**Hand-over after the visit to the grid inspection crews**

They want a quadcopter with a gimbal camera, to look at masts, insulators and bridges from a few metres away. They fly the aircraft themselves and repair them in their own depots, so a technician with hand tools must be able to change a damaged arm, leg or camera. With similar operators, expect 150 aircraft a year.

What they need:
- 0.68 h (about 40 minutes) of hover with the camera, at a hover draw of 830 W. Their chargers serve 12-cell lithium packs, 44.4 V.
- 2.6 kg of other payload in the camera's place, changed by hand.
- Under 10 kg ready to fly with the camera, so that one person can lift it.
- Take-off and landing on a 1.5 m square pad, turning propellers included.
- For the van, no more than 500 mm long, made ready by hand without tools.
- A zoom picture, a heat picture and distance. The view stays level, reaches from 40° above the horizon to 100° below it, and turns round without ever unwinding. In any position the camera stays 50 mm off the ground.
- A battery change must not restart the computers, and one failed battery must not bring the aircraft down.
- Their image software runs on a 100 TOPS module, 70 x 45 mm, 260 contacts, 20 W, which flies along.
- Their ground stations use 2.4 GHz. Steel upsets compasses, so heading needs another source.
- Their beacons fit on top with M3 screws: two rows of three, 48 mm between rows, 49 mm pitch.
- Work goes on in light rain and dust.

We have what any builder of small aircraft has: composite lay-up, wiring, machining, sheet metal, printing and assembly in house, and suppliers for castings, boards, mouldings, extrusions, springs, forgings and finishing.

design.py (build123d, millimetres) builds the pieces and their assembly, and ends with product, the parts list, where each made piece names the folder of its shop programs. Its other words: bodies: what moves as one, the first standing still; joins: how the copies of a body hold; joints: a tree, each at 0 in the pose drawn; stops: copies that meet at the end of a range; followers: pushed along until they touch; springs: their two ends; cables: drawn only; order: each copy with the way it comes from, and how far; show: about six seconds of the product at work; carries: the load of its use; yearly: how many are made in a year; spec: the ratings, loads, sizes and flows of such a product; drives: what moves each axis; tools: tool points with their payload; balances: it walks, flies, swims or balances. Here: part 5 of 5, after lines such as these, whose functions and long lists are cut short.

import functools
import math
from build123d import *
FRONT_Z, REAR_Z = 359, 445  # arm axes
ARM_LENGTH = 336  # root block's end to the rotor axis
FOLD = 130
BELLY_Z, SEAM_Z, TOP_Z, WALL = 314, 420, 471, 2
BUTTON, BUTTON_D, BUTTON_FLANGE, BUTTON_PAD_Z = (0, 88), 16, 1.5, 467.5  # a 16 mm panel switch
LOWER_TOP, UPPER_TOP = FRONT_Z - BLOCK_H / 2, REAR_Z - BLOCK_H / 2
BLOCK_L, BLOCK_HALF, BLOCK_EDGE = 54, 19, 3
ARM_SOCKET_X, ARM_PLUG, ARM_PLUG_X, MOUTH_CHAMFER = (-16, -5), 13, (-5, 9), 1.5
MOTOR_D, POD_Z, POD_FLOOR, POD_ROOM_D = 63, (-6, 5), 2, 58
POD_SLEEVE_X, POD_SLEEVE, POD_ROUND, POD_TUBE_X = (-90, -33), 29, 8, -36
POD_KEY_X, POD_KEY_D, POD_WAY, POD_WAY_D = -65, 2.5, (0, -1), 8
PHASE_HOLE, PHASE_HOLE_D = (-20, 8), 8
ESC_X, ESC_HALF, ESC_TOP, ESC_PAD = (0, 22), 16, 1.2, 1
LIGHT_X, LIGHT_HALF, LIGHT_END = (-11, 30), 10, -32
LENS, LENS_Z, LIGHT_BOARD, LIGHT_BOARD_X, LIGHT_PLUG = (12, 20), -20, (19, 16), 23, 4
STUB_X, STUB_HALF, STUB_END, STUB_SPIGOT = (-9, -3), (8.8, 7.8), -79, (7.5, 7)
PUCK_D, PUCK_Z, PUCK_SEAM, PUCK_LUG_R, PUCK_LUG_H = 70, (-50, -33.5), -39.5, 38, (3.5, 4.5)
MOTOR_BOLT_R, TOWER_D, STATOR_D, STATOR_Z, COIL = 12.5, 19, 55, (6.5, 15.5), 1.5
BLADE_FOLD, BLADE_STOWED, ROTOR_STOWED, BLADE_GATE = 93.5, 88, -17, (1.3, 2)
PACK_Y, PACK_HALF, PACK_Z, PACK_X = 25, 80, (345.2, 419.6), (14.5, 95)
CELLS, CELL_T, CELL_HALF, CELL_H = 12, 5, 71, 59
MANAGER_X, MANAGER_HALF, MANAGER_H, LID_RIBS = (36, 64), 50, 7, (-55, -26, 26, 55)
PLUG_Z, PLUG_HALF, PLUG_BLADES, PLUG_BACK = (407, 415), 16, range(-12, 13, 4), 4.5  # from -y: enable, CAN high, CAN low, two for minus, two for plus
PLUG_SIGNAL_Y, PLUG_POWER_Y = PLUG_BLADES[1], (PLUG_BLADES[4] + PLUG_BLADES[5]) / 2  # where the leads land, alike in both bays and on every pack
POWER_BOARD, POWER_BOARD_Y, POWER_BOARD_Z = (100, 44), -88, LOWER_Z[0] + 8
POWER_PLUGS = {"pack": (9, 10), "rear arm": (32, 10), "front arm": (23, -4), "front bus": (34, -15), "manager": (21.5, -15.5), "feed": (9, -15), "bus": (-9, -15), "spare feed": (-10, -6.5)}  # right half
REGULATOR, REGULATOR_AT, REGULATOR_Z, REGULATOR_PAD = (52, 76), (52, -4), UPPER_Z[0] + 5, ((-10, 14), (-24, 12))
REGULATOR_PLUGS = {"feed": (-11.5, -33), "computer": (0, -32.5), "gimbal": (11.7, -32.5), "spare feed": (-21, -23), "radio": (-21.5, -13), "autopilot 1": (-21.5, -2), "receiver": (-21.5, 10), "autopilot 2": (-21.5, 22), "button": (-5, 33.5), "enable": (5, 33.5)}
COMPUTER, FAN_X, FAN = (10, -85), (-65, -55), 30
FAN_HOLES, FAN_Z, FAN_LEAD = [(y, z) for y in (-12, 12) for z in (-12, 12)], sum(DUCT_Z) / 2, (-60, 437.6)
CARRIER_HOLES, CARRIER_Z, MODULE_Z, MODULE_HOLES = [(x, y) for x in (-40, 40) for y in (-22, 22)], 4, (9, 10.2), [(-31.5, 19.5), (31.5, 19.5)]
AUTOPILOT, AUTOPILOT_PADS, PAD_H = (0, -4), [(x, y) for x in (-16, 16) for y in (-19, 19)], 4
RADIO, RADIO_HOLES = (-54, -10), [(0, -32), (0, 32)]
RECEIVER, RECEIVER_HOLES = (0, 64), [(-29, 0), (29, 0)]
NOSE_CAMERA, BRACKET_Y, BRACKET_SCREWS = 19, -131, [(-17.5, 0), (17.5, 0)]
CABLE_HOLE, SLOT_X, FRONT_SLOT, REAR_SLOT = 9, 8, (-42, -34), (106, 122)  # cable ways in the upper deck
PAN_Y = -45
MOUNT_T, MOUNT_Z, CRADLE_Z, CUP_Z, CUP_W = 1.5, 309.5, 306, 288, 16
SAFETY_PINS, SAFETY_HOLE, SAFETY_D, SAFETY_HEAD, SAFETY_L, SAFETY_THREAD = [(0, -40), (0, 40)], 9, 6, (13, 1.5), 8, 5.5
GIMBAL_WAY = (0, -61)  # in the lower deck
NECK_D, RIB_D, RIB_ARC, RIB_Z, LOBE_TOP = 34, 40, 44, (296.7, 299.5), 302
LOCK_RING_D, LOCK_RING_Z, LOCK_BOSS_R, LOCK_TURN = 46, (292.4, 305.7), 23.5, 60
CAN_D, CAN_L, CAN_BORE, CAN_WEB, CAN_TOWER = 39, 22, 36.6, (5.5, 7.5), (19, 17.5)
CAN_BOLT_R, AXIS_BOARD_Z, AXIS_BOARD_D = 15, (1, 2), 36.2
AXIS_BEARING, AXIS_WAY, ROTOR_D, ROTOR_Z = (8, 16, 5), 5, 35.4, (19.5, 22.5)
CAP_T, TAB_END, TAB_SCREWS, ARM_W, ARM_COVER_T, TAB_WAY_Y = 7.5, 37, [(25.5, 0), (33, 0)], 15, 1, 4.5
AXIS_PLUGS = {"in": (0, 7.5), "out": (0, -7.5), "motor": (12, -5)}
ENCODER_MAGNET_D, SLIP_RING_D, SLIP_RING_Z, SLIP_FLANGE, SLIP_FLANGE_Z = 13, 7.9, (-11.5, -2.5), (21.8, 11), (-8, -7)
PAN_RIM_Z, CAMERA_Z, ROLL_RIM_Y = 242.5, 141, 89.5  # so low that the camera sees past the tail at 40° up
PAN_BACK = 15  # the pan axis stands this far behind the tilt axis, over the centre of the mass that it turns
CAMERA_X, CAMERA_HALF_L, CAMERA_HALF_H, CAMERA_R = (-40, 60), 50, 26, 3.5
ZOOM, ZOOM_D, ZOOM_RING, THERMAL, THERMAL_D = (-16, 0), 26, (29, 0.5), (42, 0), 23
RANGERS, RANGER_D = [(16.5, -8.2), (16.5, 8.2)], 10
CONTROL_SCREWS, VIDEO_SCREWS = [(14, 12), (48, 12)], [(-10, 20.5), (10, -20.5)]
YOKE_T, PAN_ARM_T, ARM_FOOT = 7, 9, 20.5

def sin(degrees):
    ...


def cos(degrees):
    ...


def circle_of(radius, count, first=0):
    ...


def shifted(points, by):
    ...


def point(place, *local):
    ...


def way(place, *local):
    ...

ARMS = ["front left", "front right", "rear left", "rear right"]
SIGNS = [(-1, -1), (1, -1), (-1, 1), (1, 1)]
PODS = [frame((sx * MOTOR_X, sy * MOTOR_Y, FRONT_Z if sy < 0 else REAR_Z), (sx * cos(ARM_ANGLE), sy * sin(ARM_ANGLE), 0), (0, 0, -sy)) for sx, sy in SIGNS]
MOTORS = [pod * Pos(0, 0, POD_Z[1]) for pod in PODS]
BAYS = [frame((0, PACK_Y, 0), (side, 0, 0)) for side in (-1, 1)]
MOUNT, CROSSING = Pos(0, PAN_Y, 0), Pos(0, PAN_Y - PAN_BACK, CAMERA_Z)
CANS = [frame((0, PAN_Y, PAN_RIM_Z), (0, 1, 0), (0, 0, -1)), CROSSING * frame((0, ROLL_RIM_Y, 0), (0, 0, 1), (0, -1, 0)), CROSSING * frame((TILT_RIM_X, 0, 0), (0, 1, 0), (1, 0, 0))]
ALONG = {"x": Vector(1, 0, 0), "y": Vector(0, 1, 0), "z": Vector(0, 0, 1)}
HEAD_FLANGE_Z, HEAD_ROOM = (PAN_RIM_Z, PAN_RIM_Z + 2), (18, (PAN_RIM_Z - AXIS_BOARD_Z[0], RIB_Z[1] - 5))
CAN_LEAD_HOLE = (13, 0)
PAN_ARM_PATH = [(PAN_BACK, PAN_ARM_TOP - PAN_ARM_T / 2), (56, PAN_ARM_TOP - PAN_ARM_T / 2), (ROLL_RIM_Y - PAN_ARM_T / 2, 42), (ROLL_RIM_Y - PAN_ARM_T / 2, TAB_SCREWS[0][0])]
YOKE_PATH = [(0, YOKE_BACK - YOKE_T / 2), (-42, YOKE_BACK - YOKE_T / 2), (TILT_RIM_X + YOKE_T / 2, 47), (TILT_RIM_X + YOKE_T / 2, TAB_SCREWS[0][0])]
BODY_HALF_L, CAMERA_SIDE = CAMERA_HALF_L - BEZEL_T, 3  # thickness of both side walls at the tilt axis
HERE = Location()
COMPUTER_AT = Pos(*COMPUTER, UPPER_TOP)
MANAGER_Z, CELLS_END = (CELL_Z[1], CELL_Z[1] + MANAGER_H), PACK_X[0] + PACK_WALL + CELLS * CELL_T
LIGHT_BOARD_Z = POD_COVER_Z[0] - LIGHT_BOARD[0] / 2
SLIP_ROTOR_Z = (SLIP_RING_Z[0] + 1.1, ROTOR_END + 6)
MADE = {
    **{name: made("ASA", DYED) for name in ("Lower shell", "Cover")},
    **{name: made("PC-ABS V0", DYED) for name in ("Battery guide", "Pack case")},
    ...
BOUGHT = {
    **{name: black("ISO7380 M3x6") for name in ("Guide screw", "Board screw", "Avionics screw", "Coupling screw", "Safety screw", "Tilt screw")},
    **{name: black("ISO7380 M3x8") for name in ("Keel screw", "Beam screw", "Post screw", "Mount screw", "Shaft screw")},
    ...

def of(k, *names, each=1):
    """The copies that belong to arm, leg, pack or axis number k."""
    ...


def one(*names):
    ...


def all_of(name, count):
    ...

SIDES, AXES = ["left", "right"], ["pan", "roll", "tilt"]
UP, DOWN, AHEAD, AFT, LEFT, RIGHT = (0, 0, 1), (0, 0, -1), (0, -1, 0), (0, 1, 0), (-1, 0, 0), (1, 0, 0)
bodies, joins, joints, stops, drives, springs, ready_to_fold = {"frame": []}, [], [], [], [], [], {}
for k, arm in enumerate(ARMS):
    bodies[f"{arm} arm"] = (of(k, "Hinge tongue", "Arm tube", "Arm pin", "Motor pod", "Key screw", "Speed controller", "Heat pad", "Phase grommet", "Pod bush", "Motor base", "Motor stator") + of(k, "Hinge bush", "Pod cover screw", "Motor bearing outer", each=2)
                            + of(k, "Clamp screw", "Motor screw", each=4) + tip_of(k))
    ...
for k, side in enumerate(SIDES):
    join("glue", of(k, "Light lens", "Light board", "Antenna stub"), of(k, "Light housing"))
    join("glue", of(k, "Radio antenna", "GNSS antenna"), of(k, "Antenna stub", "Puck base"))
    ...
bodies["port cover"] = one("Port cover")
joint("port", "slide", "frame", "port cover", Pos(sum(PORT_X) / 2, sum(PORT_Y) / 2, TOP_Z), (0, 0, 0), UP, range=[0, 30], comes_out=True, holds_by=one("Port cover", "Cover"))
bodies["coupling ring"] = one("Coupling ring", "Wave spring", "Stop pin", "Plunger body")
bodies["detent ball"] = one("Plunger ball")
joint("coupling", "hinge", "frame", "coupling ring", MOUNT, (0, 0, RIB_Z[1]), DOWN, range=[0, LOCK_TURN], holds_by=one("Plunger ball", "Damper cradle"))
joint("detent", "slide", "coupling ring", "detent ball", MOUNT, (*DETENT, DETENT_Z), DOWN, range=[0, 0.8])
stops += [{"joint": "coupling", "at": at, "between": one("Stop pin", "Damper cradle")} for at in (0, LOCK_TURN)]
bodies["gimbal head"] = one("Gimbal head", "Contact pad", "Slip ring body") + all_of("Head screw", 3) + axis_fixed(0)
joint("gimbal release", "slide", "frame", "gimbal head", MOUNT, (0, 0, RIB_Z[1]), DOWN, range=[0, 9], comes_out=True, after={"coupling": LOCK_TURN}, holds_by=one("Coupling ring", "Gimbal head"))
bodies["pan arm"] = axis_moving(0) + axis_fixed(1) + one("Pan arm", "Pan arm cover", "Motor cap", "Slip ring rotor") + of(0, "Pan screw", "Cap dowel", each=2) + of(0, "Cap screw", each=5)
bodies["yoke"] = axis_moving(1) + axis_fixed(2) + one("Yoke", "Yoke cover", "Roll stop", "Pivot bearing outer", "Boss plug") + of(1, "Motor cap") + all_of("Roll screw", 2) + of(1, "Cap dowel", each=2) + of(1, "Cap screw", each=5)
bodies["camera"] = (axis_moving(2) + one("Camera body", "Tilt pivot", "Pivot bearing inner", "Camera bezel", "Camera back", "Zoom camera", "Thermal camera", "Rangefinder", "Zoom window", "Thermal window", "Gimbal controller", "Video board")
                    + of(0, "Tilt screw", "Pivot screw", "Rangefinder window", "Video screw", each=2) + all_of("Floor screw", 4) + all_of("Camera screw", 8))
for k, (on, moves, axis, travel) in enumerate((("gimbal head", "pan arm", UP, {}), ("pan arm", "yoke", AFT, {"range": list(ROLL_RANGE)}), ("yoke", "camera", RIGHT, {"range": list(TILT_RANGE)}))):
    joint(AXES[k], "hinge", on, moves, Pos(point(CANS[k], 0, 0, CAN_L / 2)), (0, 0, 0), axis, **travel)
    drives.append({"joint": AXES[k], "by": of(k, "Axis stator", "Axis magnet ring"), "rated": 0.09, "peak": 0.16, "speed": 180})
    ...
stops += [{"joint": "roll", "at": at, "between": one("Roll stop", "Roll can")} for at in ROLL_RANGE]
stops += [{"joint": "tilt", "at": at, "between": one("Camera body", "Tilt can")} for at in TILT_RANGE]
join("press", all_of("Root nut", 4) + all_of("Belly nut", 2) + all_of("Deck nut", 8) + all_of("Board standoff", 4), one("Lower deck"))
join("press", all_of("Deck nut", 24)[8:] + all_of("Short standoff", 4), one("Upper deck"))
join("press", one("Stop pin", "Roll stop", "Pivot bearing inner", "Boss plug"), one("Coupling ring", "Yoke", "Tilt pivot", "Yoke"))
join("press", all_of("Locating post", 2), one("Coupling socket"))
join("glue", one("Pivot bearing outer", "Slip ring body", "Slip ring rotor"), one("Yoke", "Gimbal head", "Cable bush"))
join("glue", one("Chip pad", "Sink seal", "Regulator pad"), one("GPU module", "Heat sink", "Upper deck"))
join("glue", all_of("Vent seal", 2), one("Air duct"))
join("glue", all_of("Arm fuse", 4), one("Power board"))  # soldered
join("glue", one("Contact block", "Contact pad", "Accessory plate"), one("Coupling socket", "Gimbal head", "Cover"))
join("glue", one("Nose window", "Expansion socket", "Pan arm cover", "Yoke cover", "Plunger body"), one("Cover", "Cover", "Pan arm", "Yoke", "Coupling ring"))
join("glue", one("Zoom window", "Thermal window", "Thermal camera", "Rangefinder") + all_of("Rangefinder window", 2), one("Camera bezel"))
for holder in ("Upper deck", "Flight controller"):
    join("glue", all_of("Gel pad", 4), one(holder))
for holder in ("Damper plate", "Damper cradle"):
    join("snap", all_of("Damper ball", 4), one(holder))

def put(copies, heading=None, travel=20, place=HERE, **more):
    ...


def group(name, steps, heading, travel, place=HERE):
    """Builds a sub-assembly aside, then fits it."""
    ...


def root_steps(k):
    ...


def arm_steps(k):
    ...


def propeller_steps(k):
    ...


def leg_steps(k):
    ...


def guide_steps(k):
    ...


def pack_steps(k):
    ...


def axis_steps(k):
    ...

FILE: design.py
LOWER_FRAME = [
    put(one("Lower deck")), put(one("Round grommet"), UP, 6), put(all_of("Root nut", 4) + all_of("Deck nut", 8) + all_of("Board standoff", 4), DOWN), put(all_of("Belly nut", 2), UP),
    put(all_of("Mount post", 4), DOWN), put(all_of("Post screw", 4), UP),
    put(one("Keel"), UP), put(all_of("Keel screw", 3), DOWN), put(one("Leg beam"), DOWN), put(all_of("Beam screw", 4), UP), put(all_of("Keel bolt", 2), DOWN, 35),
    *guide_steps(0), *guide_steps(1), put(all_of("Guide screw", 8), UP), *group("fused board", [put(one("Power board")), put(all_of("Arm fuse", 4), UP)], UP, 20), put(all_of("Board screw", 4), UP),
    put(of(0, "Front truss", "Rear truss", each=2), UP), put(all_of("Truss screw", 6), DOWN),
]
UPPER_FRAME = [
    put(one("Upper deck")), put(all_of("Deck nut", 24)[8:] + all_of("Short standoff", 4), DOWN), put(of(0, "Front grommet", "Rear grommet", each=2), UP, 6),
    put(all_of("Seam angle", 2), DOWN), put(all_of("Angle screw", 4), UP),
]
NOSE_CAMERA_STEPS = [put(one("Camera bracket")), put(one("Nose camera"), UP), put(["Nose camera screw-1"], LEFT, 8), put(["Nose camera screw-2"], RIGHT, 8)]
COOLING = [put(one("Air duct")), put(one("Fan"), LEFT, 30), put(all_of("Fan screw", 4), LEFT, 35), put(of(0, "Vent seal"), LEFT, 5), put(of(1, "Vent seal"), RIGHT, 5)]
AVIONICS = [
    put(one("Carrier board"), UP), put(all_of("Carrier screw", 4), UP), put(one("GPU module"), UP, turn={"at": point(COMPUTER_AT, 0, -22.5, MODULE_Z[1]), "axis": RIGHT, "angle": 25}), put(all_of("Module screw", 2), UP),
    put(one("Chip pad"), UP), put(one("Heat sink"), UP), put(all_of("Sink screw", 4), UP), put(one("Sink seal"), UP, 25), *group("cooling", COOLING, UP, 40),
    put(all_of("Gel pad", 4), UP), put(one("Flight controller"), UP), put(one("Radio", "RTK receiver"), UP), *group("nose camera", NOSE_CAMERA_STEPS, UP, 30), put(all_of("Avionics screw", 8), UP),
    put(one("Regulator pad"), UP), put(one("Regulator board"), UP), put(of(1, "Board screw", each=4), UP), put(all_of("Cover post", 4), UP),
]
COVER = [
    put(one("Cover")), put(one("Accessory plate"), DOWN, 55), put(all_of("Accessory screw", 6), UP), put(one("Expansion socket"), DOWN, 55), put(one("Port cover"), UP),
    put(one("Power button"), UP, 25), put(one("Button nut"), DOWN, 55), put(one("Nose window"), AHEAD),
]
BEZEL = [put(one("Camera bezel")), put(one("Zoom window", "Thermal window") + all_of("Rangefinder window", 2), AHEAD), put(one("Thermal camera", "Rangefinder"), AFT)]
CAMERA = [
    put(one("Camera body")), *group("tilt motor", axis_steps(2), LEFT, 10), put(all_of("Tilt screw", 2), RIGHT, 10), put(one("Tilt pivot"), path=[[-12, 0, 0], [0, -60, 0]]), put(all_of("Pivot screw", 2), RIGHT, 10),
    put(one("Zoom camera", "Gimbal controller"), AHEAD, 80), put(all_of("Floor screw", 4), DOWN), *group("bezel", BEZEL, AHEAD, 50), put(of(0, "Camera screw", each=4), AHEAD),
    *group("back", [put(one("Camera back")), put(one("Video board"), AHEAD), put(all_of("Video screw", 2), AHEAD)], AFT, 15), put(of(1, "Camera screw", each=4), AFT),
]
# The gimbal's leads are threaded with bare crimped contacts, which go into their housings afterwards; each channel is then covered.
GIMBAL = [
    put(one("Yoke")), put(one("Roll stop"), AFT), *group("roll motor", axis_steps(1), AFT, 10), put(all_of("Roll screw", 2), AHEAD),
    {"group": "camera", "steps": CAMERA}, put(["@camera"], path=[[-7, 0, 0], [0, -120, 0]]), put(of(1, "Cap screw", each=5)[3:], LEFT), put(one("Pivot bearing outer", "Pivot bearing inner"), RIGHT), put(one("Boss plug"), RIGHT),
    put(one("Yoke cover"), UP, 35), {"group": "pan", "steps": [put(one("Pan arm")), *group("pan motor", axis_steps(0), UP, 10), put(all_of("Pan screw", 2), DOWN)]}, put(["@pan"], path=[[0, -4, 0], [0, 0, 30]]),
    put(of(0, "Cap screw", each=5)[3:], AFT), put(one("Pan arm cover"), LEFT),
    *group("head", [put(one("Gimbal head")), put(one("Contact pad"), UP), put(one("Slip ring body", "Slip ring rotor"), DOWN)], UP, 15), put(all_of("Head screw", 3), UP, 65),
    *group("socket", [put(one("Coupling socket")), put(one("Contact block"), UP), put(all_of("Locating post", 2), DOWN)], UP, 10),
    {"group": "ring", "steps": [put(one("Coupling ring")), put(one("Wave spring"), in_place="wound"), put(one("Stop pin"), UP), put(one("Plunger body", "Plunger ball"), UP)]},
    put(["@ring"], UP, 20, turn={"at": point(MOUNT, 0, 0, RIB_Z[1]), "axis": DOWN, "angle": LOCK_TURN}),
    put(one("Damper cradle"), UP, 25), put(all_of("Coupling screw", 4), UP), put(all_of("Damper ball", 4), UP, 30), put(one("Damper plate"), UP, 10),
    *[put(of(k, "Safety pin"), path=[[0, 0, -12], [0, 3 * y, 0]]) for k, (_, y) in enumerate(SAFETY_PINS)], put(all_of("Safety screw", 2), UP),
]
# Each root brings its leads and its arm socket with it. All leads are plugged into the power board before the computer covers the upper deck's window,
# and the gimbal mount's two leads are drawn up to their sockets before the cover goes on. A boom plugs in at its hinge, from outside.
order = [
    put(one("Lower shell")), *group("lower frame", LOWER_FRAME, UP, 110), *root_steps(0), *root_steps(1), put(of(0, "Root pin", each=4), UP, 45), put(one("Root tie"), UP, 70), put(of(0, "Long root bolt", "Short root bolt", each=2), UP, 60),
    *group("upper frame", UPPER_FRAME, UP, 20), put(of(1, "Keel screw", each=3) + all_of("Truss screw", 10)[6:], UP),
    *root_steps(2), *root_steps(3), put(of(1, "Root pin", each=4), UP, 45), put(of(1, "Root tie"), UP), put(of(1, "Long root bolt", "Short root bolt", each=2), UP, 50), *AVIONICS,
    put(all_of("Tail screw", 2), DOWN, 40), *leg_steps(0), *leg_steps(1), *[step for k in range(4) for step in arm_steps(k)], *group("gimbal", GIMBAL, DOWN, 20),
    *[put(of(k, "Mount screw", each=2), path=[[0, 0, -62], [0, -200, 0]]) for k in range(2)],
    *group("cover", COVER, UP, 60), put(all_of("Cover screw", 4), UP), put(of(0, "Seam screw", each=2), AHEAD), put(of(1, "Seam screw", each=2), AFT),
    *[step for k in range(4) for step in propeller_steps(k)], *pack_steps(0), *pack_steps(1),
]


# ---- Electrics
# Rails
#   44.4 V, 19 A in the hover and 77 A for seconds at most: two 12-cell packs in parallel, each through its manager's 60 A fuse and two-way switch, to the power board.
#     Each switch feeds the bus as an ideal diode, so a fresh pack takes over from a flat one and cannot charge it. It conducts both ways while its pack is the higher one,
#     or within 0.5 V of the other, and the cells then take the rotors' braking current; the speed controllers stop braking at 52 V.
#     With one pack alone, the flight controller holds the draw to that pack's 42 A.
#   44.4 V, 3 A: the fused feed from the power board to the regulator board, where each converter has a fuse of its own.
#   44.4 V, 0.2 A: the spare feed, with its own fuse and lead.
#   12 V, 3 A: regulator board; computer 2 A, radio 0.5 A.
#   12 V, 4 A: regulator board, a converter for the gimbal alone; cameras and boards 0.85 A, three motors at rated torque 1.55 A, and 3.6 A in all with one at its peak.
#   5 V, 1 A: regulator board; flight controller 0.4 A, receiver 0.2 A. A second 5 V converter, on the spare feed, reaches the flight controller's other input.
# Drives and sensors
#   Propeller motors, 19 A from the packs at most: a 30 A speed controller in each pod, by a 16 AWG pair, with a 30 A fuse on the power board, and a CAN lead; three 16 AWG leads to the stator.
#     From the plug at each hinge, pair, CAN lead and coax run in one braided sleeve.
#   Gimbal motors, 1.05 A rated and 1.9 A peak in the winding: 2.5 A driver and magnetic encoder on each axis board, chained on six 28 AWG cores
#     (two each for 12 V and ground, and the CAN pair) that end at the gimbal controller, which feeds the video board. It lets one axis at a time have its peak.
#   Zoom, thermal and range sensors: video board, whose coax runs through the hollow shafts and the slip ring to the coupling; from there a lead goes to the computer.
#   Lights: 5 V from the front speed controllers. Fan and nose camera: 5 V from the carrier board.
#   Antennas: coax from the front stubs to the radio, and from the rear pucks to the receiver.
#   Packs: 13 taps from the cells to each manager; enable line and CAN pair from the manager over three of the seven blades and a lead to the power board.
#   Stop: the button, held for two seconds, switches both pack managers on or off, which cuts all drives; in flight the controller disarms them over CAN.
cables = []
POWER, SIGNAL, COAX = ["red rubber"], ["black rubber"], ["#b08a5a rubber"]
PAIR, PHASES = POWER + SIGNAL, 3 * SIGNAL
CHAIN = 2 * PAIR + ["yellow rubber", "green rubber"]


def on(body, place, *corners):
    return [(body, Vector(point(place, *corner))) for corner in corners]


def inside(*corners):
    return on("frame", HERE, *corners)


def cable(d, cores, corners):
    """Cores of diameter d side by side along straight runs, with bends of three diameters' radius between them."""
    spread = d / 2 / sin(180 / len(cores)) if cores[1:] else 0
    runs = [(b - a).normalized() for (_, a), (_, b) in zip(corners, corners[1:])]
    side = runs[0].cross(ALONG["z" if abs(runs[0].Z) < 0.9 else "x"]).normalized()
    stations = [(*corners[0], runs[0], side)]
    for (body, at), before, after in zip(corners[1:], runs, runs[1:]):
        tangent = (3.05 * d + spread) * math.tan(math.radians(before.get_angle(after)) / 2)
        stations += [(body, at - before * tangent, before, side)] if tangent > 0.3 else []
        side -= (before + after) * (side.dot(after) / (1 + before.dot(after)))
        stations.append((body, at + after * (tangent if tangent > 0.3 else 0), after, side))
    stations.append((*corners[-1], runs[-1], side))
    for finish, (u, v) in zip(cores, circle_of(spread, len(cores))):
        through = [[body, [round(c, 2) for c in at + side * u + heading.cross(side) * v], [round(c, 3) for c in heading]] for body, at, heading, side in stations]
        cables.append({"d": d, "finish": finish, "through": through})


def power_plug(name, side=1):
    return side * POWER_PLUGS[name][0], POWER_BOARD_Y + POWER_PLUGS[name][1]


def regulator_plug(name):
    return shifted([REGULATOR_PLUGS[name]], REGULATOR_AT)[0]


def arch(start, low, high, end, foot):
    """Up from one plug, across, and down on another."""
    return inside((*start, low), (*start, high), (*end, high), (*end, foot))


def to_socket(k, lane, leaves):
    """Through the root block to the back of the arm's socket."""
    return on("frame", PODS[k], (-ARM_LENGTH - leaves, *lane), (ARM_SOCKET_X[0] - ARM_LENGTH, *lane))


HARNESS_D, COIL_R, COIL_PITCH, COIL_TURNS, COIL_START = 5.6, 7.8, 54, 4, 50


def harness(k):
    """The sleeved leads from an arm's plug to its speed controller. Their coil in the tube pays out the 45 mm that folding draws, and takes it in again."""
    boom, lead = f"{ARMS[k]} arm", COIL_PITCH / (2 * math.pi)
    stations = [("frame", (ARM_PLUG_X[1] - ARM_LENGTH, 0, 0), RIGHT)]
    for quarter in range(4 * COIL_TURNS + 1):
        angle, x = 90 * quarter, COIL_START - ARM_LENGTH + COIL_PITCH * quarter / 4
        stations.append((boom, (x, COIL_R * sin(angle), COIL_R * cos(angle)), (lead, COIL_R * cos(angle), -COIL_R * sin(angle))))
    stations += [(boom, (x, *POD_WAY), RIGHT) for x in (POD_TUBE_X - 1, ESC_X[0])]
    through = [[body, [round(c, 2) for c in point(PODS[k], *at)], [round(c, 3) for c in Vector(way(PODS[k], *heading)).normalized()]] for body, at, heading in stations]
    cables.append({"d": HARNESS_D, "finish": "black rubber", "through": through})

POWER_TOP, REGULATOR_TOP, SOCKET_ROW = POWER_BOARD_Z + 1.6, REGULATOR_Z + 1.6, (COMPUTER[1] + 26, UPPER_TOP + CARRIER_Z + 3.6)
AUTOPILOT_TOP, RADIO_TOP, RECEIVER_TOP = UPPER_TOP + PAD_H + 16, UPPER_TOP + 12, UPPER_TOP + 10
POWER_LANE, LANE_Z, LOOP_Y = (0, -2.4), 0.9, -120

for k, (arm, pod, (side, end)) in enumerate(zip(ARMS, PODS, SIGNS)):
    boom, signal_lane, coax_lane = f"{arm} arm", (side * 1.6, LANE_Z), (-side * 1.5, LANE_Z)
    if end < 0:
        power = arch(power_plug("front arm", side), POWER_TOP, 396, (side * 23, LOOP_Y), FRONT_Z + POWER_LANE[1])
        signal = arch(power_plug("front bus", side), POWER_TOP, 386, (side * 37, LOOP_Y + 4), FRONT_Z + 1)
        rise, level = (-10.5, -37 + side * 1.2), 420 - side * 1.2
        coax = arch((RADIO[0] + 6 + side * 4, -30), RADIO_TOP, 453 - side * 1.2, rise, level) + inside((rise[0], -66, level), (side * 39, LOOP_Y - 1, level), (side * 39, LOOP_Y - 1, FRONT_Z + 1))
        antenna = [(STUB_X[0] + 2.3, -side * 4.2, z) for z in (LANE_Z, LIGHT_END + 6)]
        cable(0.7, PAIR, on(boom, pod, (12, 0, POD_Z[0]), (12, 0, LIGHT_BOARD_Z - LIGHT_PLUG), (LIGHT_BOARD_X, 0, LIGHT_BOARD_Z - LIGHT_PLUG)))
    else:
        plug, x, y, level = power_plug("rear arm", side), side * SLOT_X, sum(REAR_SLOT) / 2, 366
        power = inside((*plug, POWER_TOP), (*plug, level), (x, -62, level), (x, 40, level), (x, y, LOWER_TOP + 5), (x, y, REAR_Z - POWER_LANE[1]))
        signal = inside((side * 16, AUTOPILOT[1] + 30, 444), (side * 16, 45, 444), (side * 16, 75, 456), (side * 16, 128, 456), (side * 29, 128, 456), (side * 29, 98, 456), (side * 42, 98, 452))
        coax = inside((side * 16, RECEIVER[1] + 17, 435), (side * 16, 130, 435), (side * 27, 130, 435), (side * 27, 100, 435), (side * 40, 100, 437))
        antenna = [(-8, -side * 4.2, z) for z in (LANE_Z, PUCK_Z[1] - 1.5)]
    cable(2.2, PAIR, power + to_socket(k, POWER_LANE, BLOCK_L + 3))
    cable(2, SIGNAL, signal + to_socket(k, signal_lane, BLOCK_L + 1))
    cable(1.5, COAX, coax + to_socket(k, coax_lane, BLOCK_L + 1))
    harness(k)
    cable(1.5, COAX, on(boom, pod, (-25, *coax_lane), (-15, -side * 4.2, LANE_Z), *antenna))  # it leaves the sleeve in the pod
    cable(2.2, PHASES, on(boom, pod, (ESC_X[0], PHASE_HOLE[1], -3.6), (*PHASE_HOLE, -3.6), (*PHASE_HOLE, POD_Z[1] + STATOR_Z[0] - COIL)))

for side, bay, name in zip((-1, 1), BAYS, SIDES):
    plug, manager, x, level = power_plug("pack", side), power_plug("manager", side), side * (PLUG_BACK + 2), sum(PLUG_Z) / 2 - 1.5
    power_y, signal_y = PACK_Y + side * PLUG_POWER_Y, PACK_Y + side * PLUG_SIGNAL_Y  # the left bay is the right one turned round
    power_z, signal_z = (380, 388)[::side]  # the lead that ends further aft runs under the other
    cable(3.6, PAIR[::side], arch(plug, POWER_TOP, power_z, (x, power_y), PLUG_Z[0]))
    cable(2, SIGNAL, inside((*manager, POWER_TOP), (*manager, signal_z), (x, -56, signal_z), (x, signal_y, signal_z), (x, signal_y, PLUG_Z[0])))
    for tap in range(CELLS + 1):  # flat tabs from the first and the last cell, and a sense wire from each junction between
        main, end = tap in (0, CELLS), 1 if tap % 2 else -1
        x = CELLS_END - CELL_T * (CELLS - min(max(tap, 0.5), CELLS - 0.5))
        corners = [(x, CELL_HALF, 398), (x, CELL_HALF + 4, 398), (x, CELL_HALF + 4, level - 1), (x, CELL_HALF - 5, level - 1), (MANAGER_X[0] + 2 + 2 * tap, MANAGER_HALF, level - 1)]
        cable(1.2 if main else 0.6, POWER if main else ["white rubber"], on(f"{name} pack", bay, *[(x, end * y, z) for x, y, z in corners]))
    for d, cores, y in ((3.6, PAIR, PLUG_POWER_Y), (2, SIGNAL, PLUG_SIGNAL_Y)):
        cable(d, cores, on(f"{name} pack", bay, (MANAGER_X[0], y, level), (PACK_X[0] + 11, y, level)))

cable(1.5, PAIR, arch(regulator_plug("feed"), REGULATOR_TOP, 456, (10, FRONT_SLOT[0]), 414) + inside((*power_plug("feed"), 414), (*power_plug("feed"), POWER_TOP)))
cable(1, PAIR, arch(regulator_plug("spare feed"), REGULATOR_TOP, 453, (-6, -36.5), 402) + inside((*power_plug("spare feed"), 402), (*power_plug("spare feed"), POWER_TOP)))
cable(2, SIGNAL, inside((*power_plug("bus"), POWER_TOP), (*power_plug("bus"), 408), (5.5, -66, 408), (5.5, -41, 408), (5.5, -41, 441), (5.5, AUTOPILOT[1] - 30, 441)))
cable(1.3, PAIR, arch(regulator_plug("computer"), REGULATOR_TOP, 449.5, (20, -46), SOCKET_ROW[1]) + inside((20, *SOCKET_ROW)))
cable(1, PAIR, arch(regulator_plug("radio"), REGULATOR_TOP, 458, (RADIO[0], -20), RADIO_TOP))
cable(1, PAIR, arch(regulator_plug("receiver"), REGULATOR_TOP, 452, (8, 56), RECEIVER_TOP))
for feed in ("autopilot 1", "autopilot 2"):
    cable(1, PAIR, arch(regulator_plug(feed), REGULATOR_TOP, 457, (14, regulator_plug(feed)[1]), AUTOPILOT_TOP))
cable(0.7, PAIR, arch(regulator_plug("button"), REGULATOR_TOP, 442, BUTTON, TOP_Z - 22))
enable = shifted([power_plug("bus")], (2, 0))[0]
cable(1.2, SIGNAL, arch(regulator_plug("enable"), REGULATOR_TOP, 462, (9.5, -37.5), 402) + inside((9.5, -66, 402), (*enable, 402), (*enable, POWER_TOP)))
cable(2, SIGNAL, inside((-16, AUTOPILOT[1] - 30, SOCKET_ROW[1]), (-16, *SOCKET_ROW)))
cable(2, SIGNAL, inside((-8, RECEIVER[1] - 17, 436), (-8, AUTOPILOT[1] + 30, 436)))
cable(1.5, SIGNAL, inside((-40, RADIO[1] - 27, SOCKET_ROW[1]), (-40, -46, SOCKET_ROW[1]), (-19.5, -46, SOCKET_ROW[1]), (-19.5, *SOCKET_ROW)))
cable(2, SIGNAL, inside((36.5, -47, TOP_Z - 12), (36.5, -47, SOCKET_ROW[1]), (36.5, *SOCKET_ROW)))
cable(1.5, SIGNAL, inside((0, BRACKET_Y + 7, 438), (0, COMPUTER[1] - 26, UPPER_TOP + CARRIER_Z + 1)))
cable(0.7, PAIR, inside((FAN_LEAD[0], COMPUTER[1] + FAN / 2, FAN_LEAD[1]), (FAN_LEAD[0], SOCKET_ROW[0] - 1.5, FAN_LEAD[1]), (COMPUTER[0] - 30, SOCKET_ROW[0] - 1.5, FAN_LEAD[1])))


def to_gimbal(x):
    """Down through the lower deck and the belly to the mount's contacts."""
    return inside((x, GIMBAL_WAY[1], 386), (x, GIMBAL_WAY[1], 337), (x, PAN_Y, 321), (x, PAN_Y, CRADLE_Z))


cable(3, SIGNAL, inside((-6, *SOCKET_ROW), (-6, FRONT_SLOT[0], SOCKET_ROW[1]), (-6, FRONT_SLOT[0], 414), (-6, -62, 414)) + to_gimbal(-1.6))
cable(1.3, PAIR, arch(regulator_plug("gimbal"), REGULATOR_TOP, 453, (7.5, -43.5), 420) + inside((1.8, GIMBAL_WAY[1], 420)) + to_gimbal(1.8))

CARRIERS = ["gimbal head", "pan arm", "yoke", "camera"]
BOARD_BACK, PAD_LEVEL, CAMERA_WAY_X = AXIS_BOARD_Z[0], PAN_RIM_Z - HEAD_ROOM[1][1], CAMERA_X[0] + 5.9
CHAIN_LANE, VIDEO_LANE = -0.6, 0.9


def down_shaft(k, lane):
    """Along a hollow shaft: from the slip ring in pan, and in roll and tilt from the board, where the lead twists."""
    start = on(CARRIERS[k], CANS[k], (0, lane, AXIS_BOARD_Z[1])) if k else on(CARRIERS[1], CANS[0], (0, lane, SLIP_ROTOR_Z[1]))
    return start + on(CARRIERS[k + 1], CANS[k], (0, lane, ROTOR_Z[0]))


def along_arm(k, lane):
    """From the shaft of axis k into the arm's channel, and out under the next motor's cap."""
    depth = TAB_WAY_Y + lane
    if k == 0:
        level = PAN_ARM_PATH[0][1] + lane
        corners = [(lane, PAN_BACK, level), (-depth, PAN_BACK + 3.8, level), *[(-depth, y, z) for y, z in PAN_ARM_PATH[1:3]]]
    else:
        level = YOKE_PATH[0][1] - lane
        corners = [(-lane, level, 0), (-4.4 - lane, level, depth), *[(x, y, depth) for x, y in YOKE_PATH[1:3]]]
    middle = (PAN_ARM_T, YOKE_T)[k] / 2
    return on(CARRIERS[k + 1], CROSSING, *corners) + on(CARRIERS[k + 1], CANS[k + 1], (26.5 + middle, depth, middle), (24, depth, -2.3), (11, depth, -2.3))


def into_camera(lane, x, z):
    return on("camera", CROSSING, (CAMERA_WAY_X, 0, lane), (CAMERA_WAY_X, 35.5, lane), (x, 35.5, z))


HEAD = (CARRIERS[0], CANS[0])
cable(0.6, CHAIN, on(*HEAD, (3, 3.4, PAD_LEVEL), (3, 6.8, -10.5), (3, 6.8, -5.5), (*AXIS_PLUGS["in"], -2), (*AXIS_PLUGS["in"], BOARD_BACK)))
cable(0.6, CHAIN, on(*HEAD, (*AXIS_PLUGS["out"], BOARD_BACK), (0, -7.5, -10), (0, -SLIP_RING_D / 2, -10)))
cable(1.2, COAX, on(*HEAD, (0, 0, PAD_LEVEL), (0, 0, SLIP_RING_Z[0])))
lead, video = down_shaft(0, CHAIN_LANE), down_shaft(0, VIDEO_LANE)
for k in (1, 2):
    motor = (CARRIERS[k], CANS[k])
    cable(0.6, CHAIN, lead + along_arm(k - 1, CHAIN_LANE) + on(*motor, (*AXIS_PLUGS["in"], -2.7), (*AXIS_PLUGS["in"], BOARD_BACK)))
    lead = on(*motor, (*AXIS_PLUGS["out"], BOARD_BACK), (*AXIS_PLUGS["out"], -3), (0, CHAIN_LANE, -3)) + down_shaft(k, CHAIN_LANE)
    video += along_arm(k - 1, VIDEO_LANE) + on(*motor, (0, VIDEO_LANE, -2.6)) + down_shaft(k, VIDEO_LANE)
for body, can in zip(CARRIERS, CANS):
    cable(0.6, PHASES, on(body, can, (CAN_LEAD_HOLE[0], -1.5, AXIS_BOARD_Z[1]), (*CAN_LEAD_HOLE, CAN_WEB[1] + 0.7)))
CONTROL_BACK = CONTROL_SCREWS[0][1] + 10
cable(0.6, CHAIN, lead + into_camera(CHAIN_LANE, 20, -15) + on("camera", CROSSING, (20, CONTROL_BACK, -15)))
cable(1.2, COAX, video + into_camera(VIDEO_LANE, -24, VIDEO_LANE) + on("camera", CROSSING, (-24, BODY_HALF_L - 3.6, VIDEO_LANE)))
for x, y, z in ((ZOOM[0], 30, 10), (RANGERS[0][0], -4, 6), (THERMAL[0] - 8.5, -14, 0), (30, CONTROL_BACK, -15)):
    cable(1.5, SIGNAL, on("camera", CROSSING, (x, y, z), (x, BODY_HALF_L - 3.6, z)))


# A rotor lifts 21 N at 3030 rpm and 0.53 N m in the hover, 25 N at 0.65 N m with full payload, and 50 N at 4700 rpm and 1.3 N m.
FULL_THRUST = 50  # newtons a rotor, where the controller limits it: twice the weight with full payload
AT_REST, SPLAY = 10 * 360 + ROTOR_STOWED, 30  # the rear arms fold first, and the front blades lie outside the rear ones


def on_arms(joint_name, value, arms=ARMS):
    return {f"{arm} {joint_name}": value for arm in arms}


product = {
    "name": "Quadcopter with gimbal camera",
    "yearly": 150,
    "pieces": {**{name: {"folder": name.lower().replace(" ", "_"), **piece} for name, piece in MADE.items()}, **BOUGHT},
    "bodies": bodies,
    "joins": joins,
    "joints": joints,
    "stops": stops,
    "followers": [{"joint": "detent", "between": one("Plunger ball", "Damper cradle"), "toward": -1}],
    "springs": springs,
    "drives": drives,
    "tools": [{"on": "Coupling socket-1", "at": point(MOUNT, 0, 0, RIB_Z[1]), "payload_kg": 2.6}],
    "carries": [{"on": ["Coupling socket-1"], "newtons": 26}],
    "balances": True,
    "cables": cables,
    "order": order,
    "show": [
        {"light": True, "seconds": 0.2},
        {"move": {**on_arms("rotor", 360), "tilt": 30}, "seconds": 0.8},
        {"move": {**on_arms("rotor", 4 * 360), "pan": 100, "tilt": 90}, "seconds": 1.3, "steady": True},
        {"move": {**on_arms("rotor", 7 * 360), "pan": -100, "tilt": 10, "roll": 30}, "seconds": 1.4, "steady": True},
        {"move": {**on_arms("rotor", 9 * 360), "pan": 0, "tilt": -20, "roll": -30}, "seconds": 1, "steady": True},
        {"move": {**ready_to_fold, **on_arms("rotor", AT_REST), **on_arms("rotor", AT_REST - SPLAY, ARMS[:2]), "tilt": 0, "roll": 0}, "seconds": 0.9},
        {"move": on_arms("fold", FOLD, ARMS[2:]), "seconds": 0.8},
        {"move": on_arms("fold", FOLD, ARMS[:2]), "seconds": 0.8},
    ],
    # The mass is an estimate: 6.71 kg of aircraft with both packs, and 0.87 kg of gimbal.
    "spec": {
        "grams": 7580, "volts": 44.4, "watts": 830, "run_hours": 0.68,
        "loads": [{"on": f"Motor base-{k + 1}", "newtons": FULL_THRUST, "way": list(UP), "at": point(MOTORS[k], 0, 0, 0)} for k in (0, 3)],
    },
}
